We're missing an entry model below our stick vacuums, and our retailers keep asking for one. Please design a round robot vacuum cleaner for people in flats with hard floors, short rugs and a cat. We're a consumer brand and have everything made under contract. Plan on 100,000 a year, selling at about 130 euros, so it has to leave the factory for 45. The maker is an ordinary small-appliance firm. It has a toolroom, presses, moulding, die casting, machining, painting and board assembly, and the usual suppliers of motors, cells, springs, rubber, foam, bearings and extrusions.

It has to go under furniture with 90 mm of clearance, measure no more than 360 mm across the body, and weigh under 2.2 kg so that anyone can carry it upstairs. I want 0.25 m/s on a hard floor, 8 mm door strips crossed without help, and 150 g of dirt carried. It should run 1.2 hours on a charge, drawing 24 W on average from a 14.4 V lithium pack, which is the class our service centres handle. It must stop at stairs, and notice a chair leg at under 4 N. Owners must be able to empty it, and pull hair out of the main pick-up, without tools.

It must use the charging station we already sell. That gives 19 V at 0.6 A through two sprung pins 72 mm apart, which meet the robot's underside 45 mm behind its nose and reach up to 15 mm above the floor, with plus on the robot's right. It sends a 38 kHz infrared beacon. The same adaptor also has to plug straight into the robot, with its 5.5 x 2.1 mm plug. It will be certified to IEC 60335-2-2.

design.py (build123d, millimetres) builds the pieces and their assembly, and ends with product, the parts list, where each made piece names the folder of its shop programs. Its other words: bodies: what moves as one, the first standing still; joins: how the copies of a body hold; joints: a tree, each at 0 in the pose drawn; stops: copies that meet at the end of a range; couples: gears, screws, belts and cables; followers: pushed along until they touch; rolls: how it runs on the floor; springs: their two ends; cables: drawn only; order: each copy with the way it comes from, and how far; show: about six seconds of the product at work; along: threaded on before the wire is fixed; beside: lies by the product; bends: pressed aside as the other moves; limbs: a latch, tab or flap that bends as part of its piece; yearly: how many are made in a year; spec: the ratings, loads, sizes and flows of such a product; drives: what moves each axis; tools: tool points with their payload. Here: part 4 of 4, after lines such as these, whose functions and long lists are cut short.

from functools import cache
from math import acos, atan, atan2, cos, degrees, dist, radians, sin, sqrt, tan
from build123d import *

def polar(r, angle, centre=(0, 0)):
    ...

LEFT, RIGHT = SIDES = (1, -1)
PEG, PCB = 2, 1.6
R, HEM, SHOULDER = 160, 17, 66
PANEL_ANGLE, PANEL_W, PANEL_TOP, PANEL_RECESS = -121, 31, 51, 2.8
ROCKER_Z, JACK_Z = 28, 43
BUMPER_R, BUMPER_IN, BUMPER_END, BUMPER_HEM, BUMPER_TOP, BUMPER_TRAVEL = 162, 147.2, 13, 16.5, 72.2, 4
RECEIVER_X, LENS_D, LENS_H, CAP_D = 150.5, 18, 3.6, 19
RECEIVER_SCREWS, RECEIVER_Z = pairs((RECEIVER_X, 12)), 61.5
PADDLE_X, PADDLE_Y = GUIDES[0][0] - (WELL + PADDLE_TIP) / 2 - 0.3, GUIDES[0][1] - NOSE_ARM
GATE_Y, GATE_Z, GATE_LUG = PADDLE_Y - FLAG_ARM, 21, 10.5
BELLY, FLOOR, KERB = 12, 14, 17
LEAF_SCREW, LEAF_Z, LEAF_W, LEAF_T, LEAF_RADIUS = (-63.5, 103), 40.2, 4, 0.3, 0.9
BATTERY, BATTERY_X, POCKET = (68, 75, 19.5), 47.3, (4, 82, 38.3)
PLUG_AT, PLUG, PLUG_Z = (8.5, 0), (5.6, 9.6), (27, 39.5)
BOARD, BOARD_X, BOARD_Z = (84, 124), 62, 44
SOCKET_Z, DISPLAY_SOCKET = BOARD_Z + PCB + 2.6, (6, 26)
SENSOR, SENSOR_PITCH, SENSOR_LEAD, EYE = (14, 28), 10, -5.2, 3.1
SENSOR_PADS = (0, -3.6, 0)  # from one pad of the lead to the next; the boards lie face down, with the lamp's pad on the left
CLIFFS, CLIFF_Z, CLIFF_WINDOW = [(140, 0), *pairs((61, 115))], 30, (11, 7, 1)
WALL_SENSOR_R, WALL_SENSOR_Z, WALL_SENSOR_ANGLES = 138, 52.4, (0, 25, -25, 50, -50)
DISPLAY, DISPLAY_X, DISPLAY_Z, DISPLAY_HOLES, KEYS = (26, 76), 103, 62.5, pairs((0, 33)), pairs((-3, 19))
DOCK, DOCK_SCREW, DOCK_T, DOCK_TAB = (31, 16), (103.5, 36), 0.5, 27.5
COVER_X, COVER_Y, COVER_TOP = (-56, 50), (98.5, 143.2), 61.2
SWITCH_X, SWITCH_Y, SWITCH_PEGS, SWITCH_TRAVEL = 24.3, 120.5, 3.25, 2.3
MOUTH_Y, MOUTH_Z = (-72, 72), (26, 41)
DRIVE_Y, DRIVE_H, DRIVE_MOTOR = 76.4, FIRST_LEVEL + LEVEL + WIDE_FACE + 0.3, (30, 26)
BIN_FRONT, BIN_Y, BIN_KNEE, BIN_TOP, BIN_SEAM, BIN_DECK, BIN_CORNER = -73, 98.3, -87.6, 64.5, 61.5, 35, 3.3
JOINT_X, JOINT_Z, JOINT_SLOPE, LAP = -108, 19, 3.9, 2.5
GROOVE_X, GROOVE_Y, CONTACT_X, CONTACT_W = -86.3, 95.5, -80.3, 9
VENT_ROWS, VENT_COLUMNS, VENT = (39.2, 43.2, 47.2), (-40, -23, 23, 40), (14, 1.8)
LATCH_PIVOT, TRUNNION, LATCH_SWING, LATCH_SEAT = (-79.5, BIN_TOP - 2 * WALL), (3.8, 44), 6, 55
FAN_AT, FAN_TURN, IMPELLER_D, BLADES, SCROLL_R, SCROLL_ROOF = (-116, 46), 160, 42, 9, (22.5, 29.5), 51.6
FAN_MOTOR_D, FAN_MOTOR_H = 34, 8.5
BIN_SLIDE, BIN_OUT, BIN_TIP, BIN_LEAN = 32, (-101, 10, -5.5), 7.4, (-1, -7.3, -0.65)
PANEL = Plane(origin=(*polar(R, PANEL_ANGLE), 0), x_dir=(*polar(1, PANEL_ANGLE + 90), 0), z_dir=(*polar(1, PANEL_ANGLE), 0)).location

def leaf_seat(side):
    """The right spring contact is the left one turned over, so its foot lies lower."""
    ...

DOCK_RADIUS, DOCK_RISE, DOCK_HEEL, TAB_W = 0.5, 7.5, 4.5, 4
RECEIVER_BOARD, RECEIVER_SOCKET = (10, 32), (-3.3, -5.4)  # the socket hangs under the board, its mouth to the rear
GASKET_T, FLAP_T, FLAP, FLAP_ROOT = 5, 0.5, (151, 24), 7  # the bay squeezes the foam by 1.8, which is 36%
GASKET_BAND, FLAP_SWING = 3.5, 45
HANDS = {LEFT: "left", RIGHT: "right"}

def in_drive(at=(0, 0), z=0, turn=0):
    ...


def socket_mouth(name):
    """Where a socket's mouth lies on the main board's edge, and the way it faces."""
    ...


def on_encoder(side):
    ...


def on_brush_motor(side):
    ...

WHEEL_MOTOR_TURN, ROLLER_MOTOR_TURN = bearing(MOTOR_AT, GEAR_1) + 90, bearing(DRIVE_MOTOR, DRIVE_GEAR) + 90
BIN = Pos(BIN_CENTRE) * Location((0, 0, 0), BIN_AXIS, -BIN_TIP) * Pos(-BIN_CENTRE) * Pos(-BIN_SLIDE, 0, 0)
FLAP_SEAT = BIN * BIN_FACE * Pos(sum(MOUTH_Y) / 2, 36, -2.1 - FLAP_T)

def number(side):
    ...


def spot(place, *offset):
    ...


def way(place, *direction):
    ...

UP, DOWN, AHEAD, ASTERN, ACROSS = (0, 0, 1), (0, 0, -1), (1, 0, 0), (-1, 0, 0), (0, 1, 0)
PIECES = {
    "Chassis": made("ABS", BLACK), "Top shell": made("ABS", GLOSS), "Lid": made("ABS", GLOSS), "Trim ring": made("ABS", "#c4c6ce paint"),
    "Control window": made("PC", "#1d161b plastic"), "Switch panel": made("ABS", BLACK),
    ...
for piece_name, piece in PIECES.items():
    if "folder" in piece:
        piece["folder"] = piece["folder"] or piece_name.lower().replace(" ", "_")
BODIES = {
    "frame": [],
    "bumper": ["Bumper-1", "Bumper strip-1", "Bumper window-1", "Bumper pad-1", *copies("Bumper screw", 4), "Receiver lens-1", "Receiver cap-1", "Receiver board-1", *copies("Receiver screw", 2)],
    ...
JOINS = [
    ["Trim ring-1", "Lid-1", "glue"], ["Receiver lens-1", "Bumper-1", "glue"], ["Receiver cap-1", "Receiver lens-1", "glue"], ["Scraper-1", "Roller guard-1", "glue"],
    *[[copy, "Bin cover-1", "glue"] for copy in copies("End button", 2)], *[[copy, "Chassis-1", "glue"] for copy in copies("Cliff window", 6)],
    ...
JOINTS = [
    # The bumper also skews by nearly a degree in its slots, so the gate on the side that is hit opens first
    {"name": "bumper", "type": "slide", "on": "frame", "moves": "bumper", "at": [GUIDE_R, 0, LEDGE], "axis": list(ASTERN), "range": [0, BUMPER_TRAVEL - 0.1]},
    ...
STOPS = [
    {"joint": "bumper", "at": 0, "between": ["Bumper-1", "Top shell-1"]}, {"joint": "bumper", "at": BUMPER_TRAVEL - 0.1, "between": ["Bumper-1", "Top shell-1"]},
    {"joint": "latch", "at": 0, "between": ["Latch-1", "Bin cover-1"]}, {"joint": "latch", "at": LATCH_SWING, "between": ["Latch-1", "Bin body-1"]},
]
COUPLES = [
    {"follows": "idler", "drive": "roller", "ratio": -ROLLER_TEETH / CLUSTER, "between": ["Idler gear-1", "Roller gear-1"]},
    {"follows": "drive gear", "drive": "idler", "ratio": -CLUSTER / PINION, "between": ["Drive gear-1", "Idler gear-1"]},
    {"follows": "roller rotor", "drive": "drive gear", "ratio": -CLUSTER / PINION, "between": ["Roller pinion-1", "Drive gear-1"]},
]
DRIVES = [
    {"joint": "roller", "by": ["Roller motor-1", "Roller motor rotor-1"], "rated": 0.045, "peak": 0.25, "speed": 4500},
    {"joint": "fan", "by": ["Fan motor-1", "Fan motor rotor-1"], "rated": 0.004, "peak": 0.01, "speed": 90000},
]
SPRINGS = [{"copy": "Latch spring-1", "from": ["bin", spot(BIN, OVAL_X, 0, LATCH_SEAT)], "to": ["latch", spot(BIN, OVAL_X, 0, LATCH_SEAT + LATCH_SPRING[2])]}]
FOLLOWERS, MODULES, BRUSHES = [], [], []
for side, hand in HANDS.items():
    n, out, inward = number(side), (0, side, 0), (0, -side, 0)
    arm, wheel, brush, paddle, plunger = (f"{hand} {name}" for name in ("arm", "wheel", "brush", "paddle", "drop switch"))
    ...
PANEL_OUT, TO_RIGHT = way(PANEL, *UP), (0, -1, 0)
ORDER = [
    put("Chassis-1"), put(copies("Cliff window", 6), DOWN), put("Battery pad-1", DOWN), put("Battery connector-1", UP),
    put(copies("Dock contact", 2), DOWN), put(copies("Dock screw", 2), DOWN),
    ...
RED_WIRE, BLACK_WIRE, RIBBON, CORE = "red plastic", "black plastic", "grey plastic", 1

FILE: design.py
def lead(d, finish, start, *points, end, bodies=("frame", "frame")):
    """A cable from one (point, direction) to another, through points on the first body."""
    chain = [Vector(point) for point in (start[0], *points, end[0])]
    ways = [Vector(start[1]), *[(b - a).normalized() + (c - b).normalized() for a, b, c in zip(chain, chain[1:], chain[2:])], Vector(end[1])]
    owners = [bodies[0]] * (len(chain) - 1) + [bodies[1]]
    return {"d": d, "finish": finish, "through": [[body, [round(v, 2) for v in at], [round(v, 3) for v in along.normalized()]] for body, at, along in zip(owners, chain, ways)]}


def ribbon(cores, start, *points, end, row=None, **more):
    """Cores side by side, pin 1 first, which lie level where they leave the socket. They twist on the way to meet a row of pins, given as the step from core to core."""
    middle, steps = lead(CORE, RIBBON, start, *points, end=end, **more), []
    stations, aside = middle["through"], Vector(AHEAD if start[1] == UP else Vector(UP).cross(Vector(start[1])))
    for _, _, along in stations:
        aside = (aside - Vector(along) * aside.dot(Vector(along))).normalized()
        steps.append(aside * CORE)
    if row:
        twist = aside.get_signed_angle(Vector(row), Vector(end[1])) / (len(steps) - 1)
        steps = [step.rotate(Axis((0, 0, 0), stations[n][2]), n * twist) for n, step in enumerate(steps[:-1])] + [Vector(row)]
    strand = lambda k: [[body, [round(v, 2) for v in Vector(at) + step * (k - (cores - 1) / 2)], along] for (body, at, along), step in zip(stations, steps)]
    return [{**middle, "through": strand(k)} for k in range(cores)]


def plug(name, offset=0):
    """Where a wire leaves a socket of the main board."""
    (x, y), facing = socket_mouth(name)
    return (*polar(offset, facing + 90, polar(-2.5, facing, (BOARD_X + x, y))), SOCKET_Z), (*polar(1, facing), 0)


def onto(place, at, direction):
    return spot(place, *at), way(place, *direction)


def sided(side, *points):
    return [(x, side * y, z) for x, y, z in points]


def to_wall_sensor(angle):
    return {"end": onto(Rot(Z=angle), (WALL_SENSOR_R + SENSOR_LEAD, 0, WALL_SENSOR_Z + PCB + 0.7), AHEAD), "row": way(Rot(Z=angle), *SENSOR_PADS)}


def to_cliff_sensor(x, y):
    return {"end": ((x + SENSOR_LEAD, y, CLIFF_Z + PCB), DOWN), "row": SENSOR_PADS}


CABLES = [
    *ribbon(3, plug("front wall"), (112, 8, 50.5), (122, 3, 54), **to_wall_sensor(0)),
    *ribbon(3, plug("front cliff"), (120, 16, 47), (132, 5, 41), **to_cliff_sensor(*CLIFFS[0])),
    *ribbon(3, plug("receiver"), (114, -21, 50), (121, -31, 54), (112, -44, 56), (92, -47, 56), (74, -45, 56), (66, -33, 56), (76, -20, 56), (100, -13, 56), (125, -7, 57.3),
            end=((RECEIVER_X + RECEIVER_SOCKET[0] + 2.5, RECEIVER_SOCKET[1], RECEIVER_Z - PCB - 2.6), AHEAD), row=(0, CORE, 0), bodies=("frame", "bumper")),
    *ribbon(7, ((BOARD_X + DISPLAY_SOCKET[0], DISPLAY_SOCKET[1], BOARD_Z + PCB + 6), UP), (68, 18, 60.5), (60, 9, 61), (44, 6, 61), (35, -4, 61), (46, -14, 61), (66, -8, 62.5), (79, -1, 64.8),
            end=((DISPLAY_X - DISPLAY[0] / 2, 0, DISPLAY_Z + 2.6), AHEAD), row=(0, -CORE, 0)),
    lead(1.2, BLACK_WIRE, plug("dock", 1), (114, -6, 46), (122, 7, 42), (126, 28, 38), (131, 37, 29), end=((DOCK_SCREW[0] + DOCK_TAB + 0.5, DOCK_SCREW[1], BELLY - DOCK_T + DOCK_RISE), DOWN)),
    lead(1.2, RED_WIRE, plug("dock", -1), (115, -12, 44), (126, -28, 38), (131, -37, 29), end=((DOCK_SCREW[0] + DOCK_TAB + 0.5, -DOCK_SCREW[1], BELLY - DOCK_T + DOCK_RISE), DOWN)),
]
for k, colour in ((1, RED_WIRE), (0, "yellow plastic"), (-1, BLACK_WIRE)):
    x, y, bight = PLUG_AT[0], 2.5 * k, 9 - 2.5 * k
    CABLES += [
        lead(1.5, colour, plug("battery", -y), (x + 1 - 1.5 * k, 11 + y, 48), end=((x, y, PLUG_Z[1]), DOWN)),
        lead(1.5, colour, ((x, y, PLUG_Z[0]), DOWN), (x, y + bight, PLUG_Z[0] - bight), (x, y + 2 * bight, PLUG_Z[0] - 1), end=((BATTERY_X - BATTERY[0] / 2, y + 2 * bight, 31), AHEAD)),
    ]
for side, hand in HANDS.items():
    colour, motor_tag = (RED_WIRE if side == LEFT else BLACK_WIRE), spot(in_drive(DRIVE_MOTOR, 0, ROLLER_MOTOR_TURN), side * 10.35, 0, -41.4)
    CABLES += [
        *ribbon(5, plug(f"{hand} wheel"), *sided(side, (55, 71, 45), (48, 73, 36), (37, 73, 36)), end=onto(on_encoder(side), (0, 8.8, -3), UP), bodies=("frame", f"{hand} arm")),
        *ribbon(3, plug(f"{hand} cliff"), *sided(side, (47, 80, 52), (56, 102, 46)), **to_cliff_sensor(*CLIFFS[number(side)])),
        *ribbon(3, plug(f"{hand} wall"), *sided(side, (80, 75, 52), (79, 90, 55)), **to_wall_sensor(side * WALL_SENSOR_ANGLES[3])),
        *ribbon(3, plug(f"{hand} corner"), *sided(side, (110, 38, 51), (113, 49, 54)), **to_wall_sensor(side * WALL_SENSOR_ANGLES[1])),
        *ribbon(3, plug(f"{hand} gate"), *sided(side, (117, 43, 46), (126, 41, 38), (127, 38, 27)), end=((PADDLE_X + 3, side * GATE_Y, GATE_Z + 1.5), ASTERN)),
        # Red is on pin 1 of both brush sockets, and on opposite tags of the two motors, so that both brushes sweep inward; the left pair crosses
        *[lead(1.2, wire, plug(f"{hand} brush", -k), *([(x - 3, 68, 50.5)] if k == side == LEFT else []), (x - 2, side * 78, 48.4), end=((x, y, z - 0.6), (0, side, 0)))
          for k, wire in ((1, RED_WIRE), (-1, BLACK_WIRE)) for x, y, z in [spot(on_brush_motor(side), 5, -8 * k * side, 28)]],
        *[lead(1, wire, plug(f"{hand} drop", k * side + 1), *sided(side, (8 - k, 54, 51), (7 - k, 88, 62.5), (8 - k, 108 + 4 * k, 64.1)), end=((SWITCH_X - 6.5, side * (SWITCH_Y + 5.08 * k), COVER_TOP + 2.9), AHEAD))
          for k, wire in ((1, "blue plastic"), (-1, BLACK_WIRE))],
        lead(1.2, colour, plug("roller", -side), (8, -28 + side, 49), (motor_tag[0] + 7, -25 + side, motor_tag[2]), end=(motor_tag, TO_RIGHT)),
        lead(1.5, RED_WIRE, plug("switch", -1.25 * side), (-20, -12 + side, 53), (-46 - side, -45, 54), (-60 - 2 * side, -92, 56), (-62 - 2 * side, -106, 50), (-63 - 3 * side, -111, 37),
             end=onto(PANEL, (-3.5 * side, ROCKER_Z, -PANEL_RECESS - 17.1), UP)),
        lead(1.2, colour, plug("jack", -side), (5, -27 + side, 56), (-22, -33 + side, 61), (-46 - side, -58, 58), (-60 - 2 * side, -93, 60), (-64 - 2 * side, -109, 53),
             end=onto(PANEL, (-3 * side, JACK_Z, -PANEL_RECESS - 15), UP)),
        lead(1.2, colour, plug("fan", -side), (4, 20 + 14 * side, 50), (-19, 19 + 16 * side, 50), *sided(side, (-48, 40, 49), (-58, 85, 50), (-60, 101, 50)), end=((LEAF_SCREW[0] + 3.2, side * (LEAF_SCREW[1] + 2.6), leaf_seat(side) + LEAF_T), DOWN)),
        lead(1.2, colour, onto(BIN, (FAN_AT[0] + FAN_MOTOR_D / 2, FAN_AT[1] + side, 57), AHEAD), *[spot(BIN, *at) for at in ((-90, FAN_AT[1] + 9 * side, 55), (-88, FAN_AT[1] + 18 * side, 55), (-88, 72 * side, 55), (-88, 87 * side, 58.5))],
             end=onto(BIN, (CONTACT_X - 2, side * (GROOVE_Y - 4.75), BIN_SEAM - 1.2), AHEAD), bodies=("bin", "bin")),
    ]

product = {
    "name": "Round robot vacuum cleaner with a rear slide-out bin",
    "yearly": 100000,
    "pieces": PIECES,
    "bodies": BODIES,
    "joins": JOINS,
    "joints": JOINTS,
    "stops": STOPS,
    "couples": COUPLES,
    "followers": FOLLOWERS,
    "springs": SPRINGS,
    "drives": DRIVES,
    "tools": [{"on": "Bin tray-1", "at": spot(BIN, JOINT_X, 0, JOINT_Z), "payload_kg": 0.15}],  # a full load of dirt
    # The draught opens the flap. The end buttons bend too, by 1.2 to their stops, and free the tray after 0.7
    "limbs": [{"name": "flap", "of": "Mouth flap-1", "box": [[-FLAP[0], -FLAP[1], -1], [FLAP[0], FLAP_ROOT, 1]], "at": spot(FLAP_SEAT, 0, FLAP_ROOT, 0), "axis": way(FLAP_SEAT, *AHEAD), "range": [0, FLAP_SWING]}],
    "bends": [[f"Spring contact-{n}", other] for n in (1, 2) for other in (f"Bin contact-{n}", "Bin body-1")] + [["Mouth gasket-1", "Chassis-1"], ["Mouth gasket-1", "Roller guard-1"]],
    "rolls": {"along": list(AHEAD), "wheels": [["left wheel", "Tyre-1"], ["right wheel", "Tyre-2"], ["caster roller", "Caster roller-1"]]},
    "beside": ["Bin body-1"],
    # Supply rails
    #   14.4 V, 3 A: the pack, through the 3 A fuse and the rocker switch, which cuts every drive; XH plugs and 0.33 mm2 wire
    #   3.3 V, 2 A: the converter on the main board, fed by pack, jack or dock; 0.12 A on average. Lamps, gates and encoders are switched off in sleep
    #   19 V, 0.6 A: jack or dock contacts (plus on the right), through diodes to the BQ24650, which charges the pack at 0.53 A to 16.76 V by itself and reads its thermistor
    # Drives
    #   Wheel motors, 0.25 A, limited to 0.53 A: a DRV8870 bridge each, which brakes by shorting; five-core lead with the Hall encoder
    #   Brush motors, 0.07 A: switches Q1 and Q2. Roller motor, 0.4 A, 1.9 A stalled: switch Q4, behind a resettable 60 V fuse that holds at 0.65 A and trips at 1.3 A. Each has a shunt that shows a jam, and a pair of wires
    #   Fan, 0.55 A: switch Q3, one wire to each spring contact, and from the bin's contacts to the motor
    # Inputs
    #   Three cliff boards and five wall boards: a three-core ribbon each, with the flashed lamp supply (42 mA), to an analogue input each
    #   Two light gates and the receiver: a three-core ribbon each; the receiver's is 190 long and has a plug at both ends
    #   Drop switches, on which the controller stops all drives: a pair each. Display board with keys and lamps: a seven-core ribbon
    # Leads that could do harm if swapped have different plugs: XH for pack and rocker, EH for jack, dock and receiver, two-pin PH for motors, three-pin PH for the other sensors and the drop switches
    # Each lead has a keyed plug at the main board, and a blob of hot melt for relief where it is soldered
    "cables": CABLES,
    "order": ORDER,
    "show": [
        {"move": {"latch": LATCH_SWING}, "seconds": 0.3},
        {"move": {"bin.turn": BIN_TIP}, "seconds": 0.8},
        {"move": {"bin.slide": BIN_SLIDE}, "seconds": 0.6},
        {"move": {"latch": 0}, "seconds": 0.3},
        {"move": {"roll": 500, "left brush": 1440, "right brush": 1440, "roller": 2880, "fan": 7200, "flap": FLAP_SWING}, "seconds": 2.5, "steady": True},
        {"move": {"bumper": BUMPER_TRAVEL - 0.1}, "seconds": 0.3},
        {"move": {"bumper": 0, "roll": 350, "left brush": 2160, "right brush": 2160, "roller": 4320, "fan": 10800}, "seconds": 1.2},
    ],
    "spec": {"grams": 1900, "volts": 14.4, "watts": 24, "run_hours": 1.2,
             "flows": [{"of": "air", "in": spot(BIN, BIN_FRONT - 1, sum(MOUTH_Y) / 2, sum(MOUTH_Z) / 2), "out": spot(BIN, -sqrt((R - 1) ** 2 - VENT_COLUMNS[2] ** 2), VENT_COLUMNS[2], VENT_ROWS[1]), "open": {"flap": FLAP_SWING}}]},
}
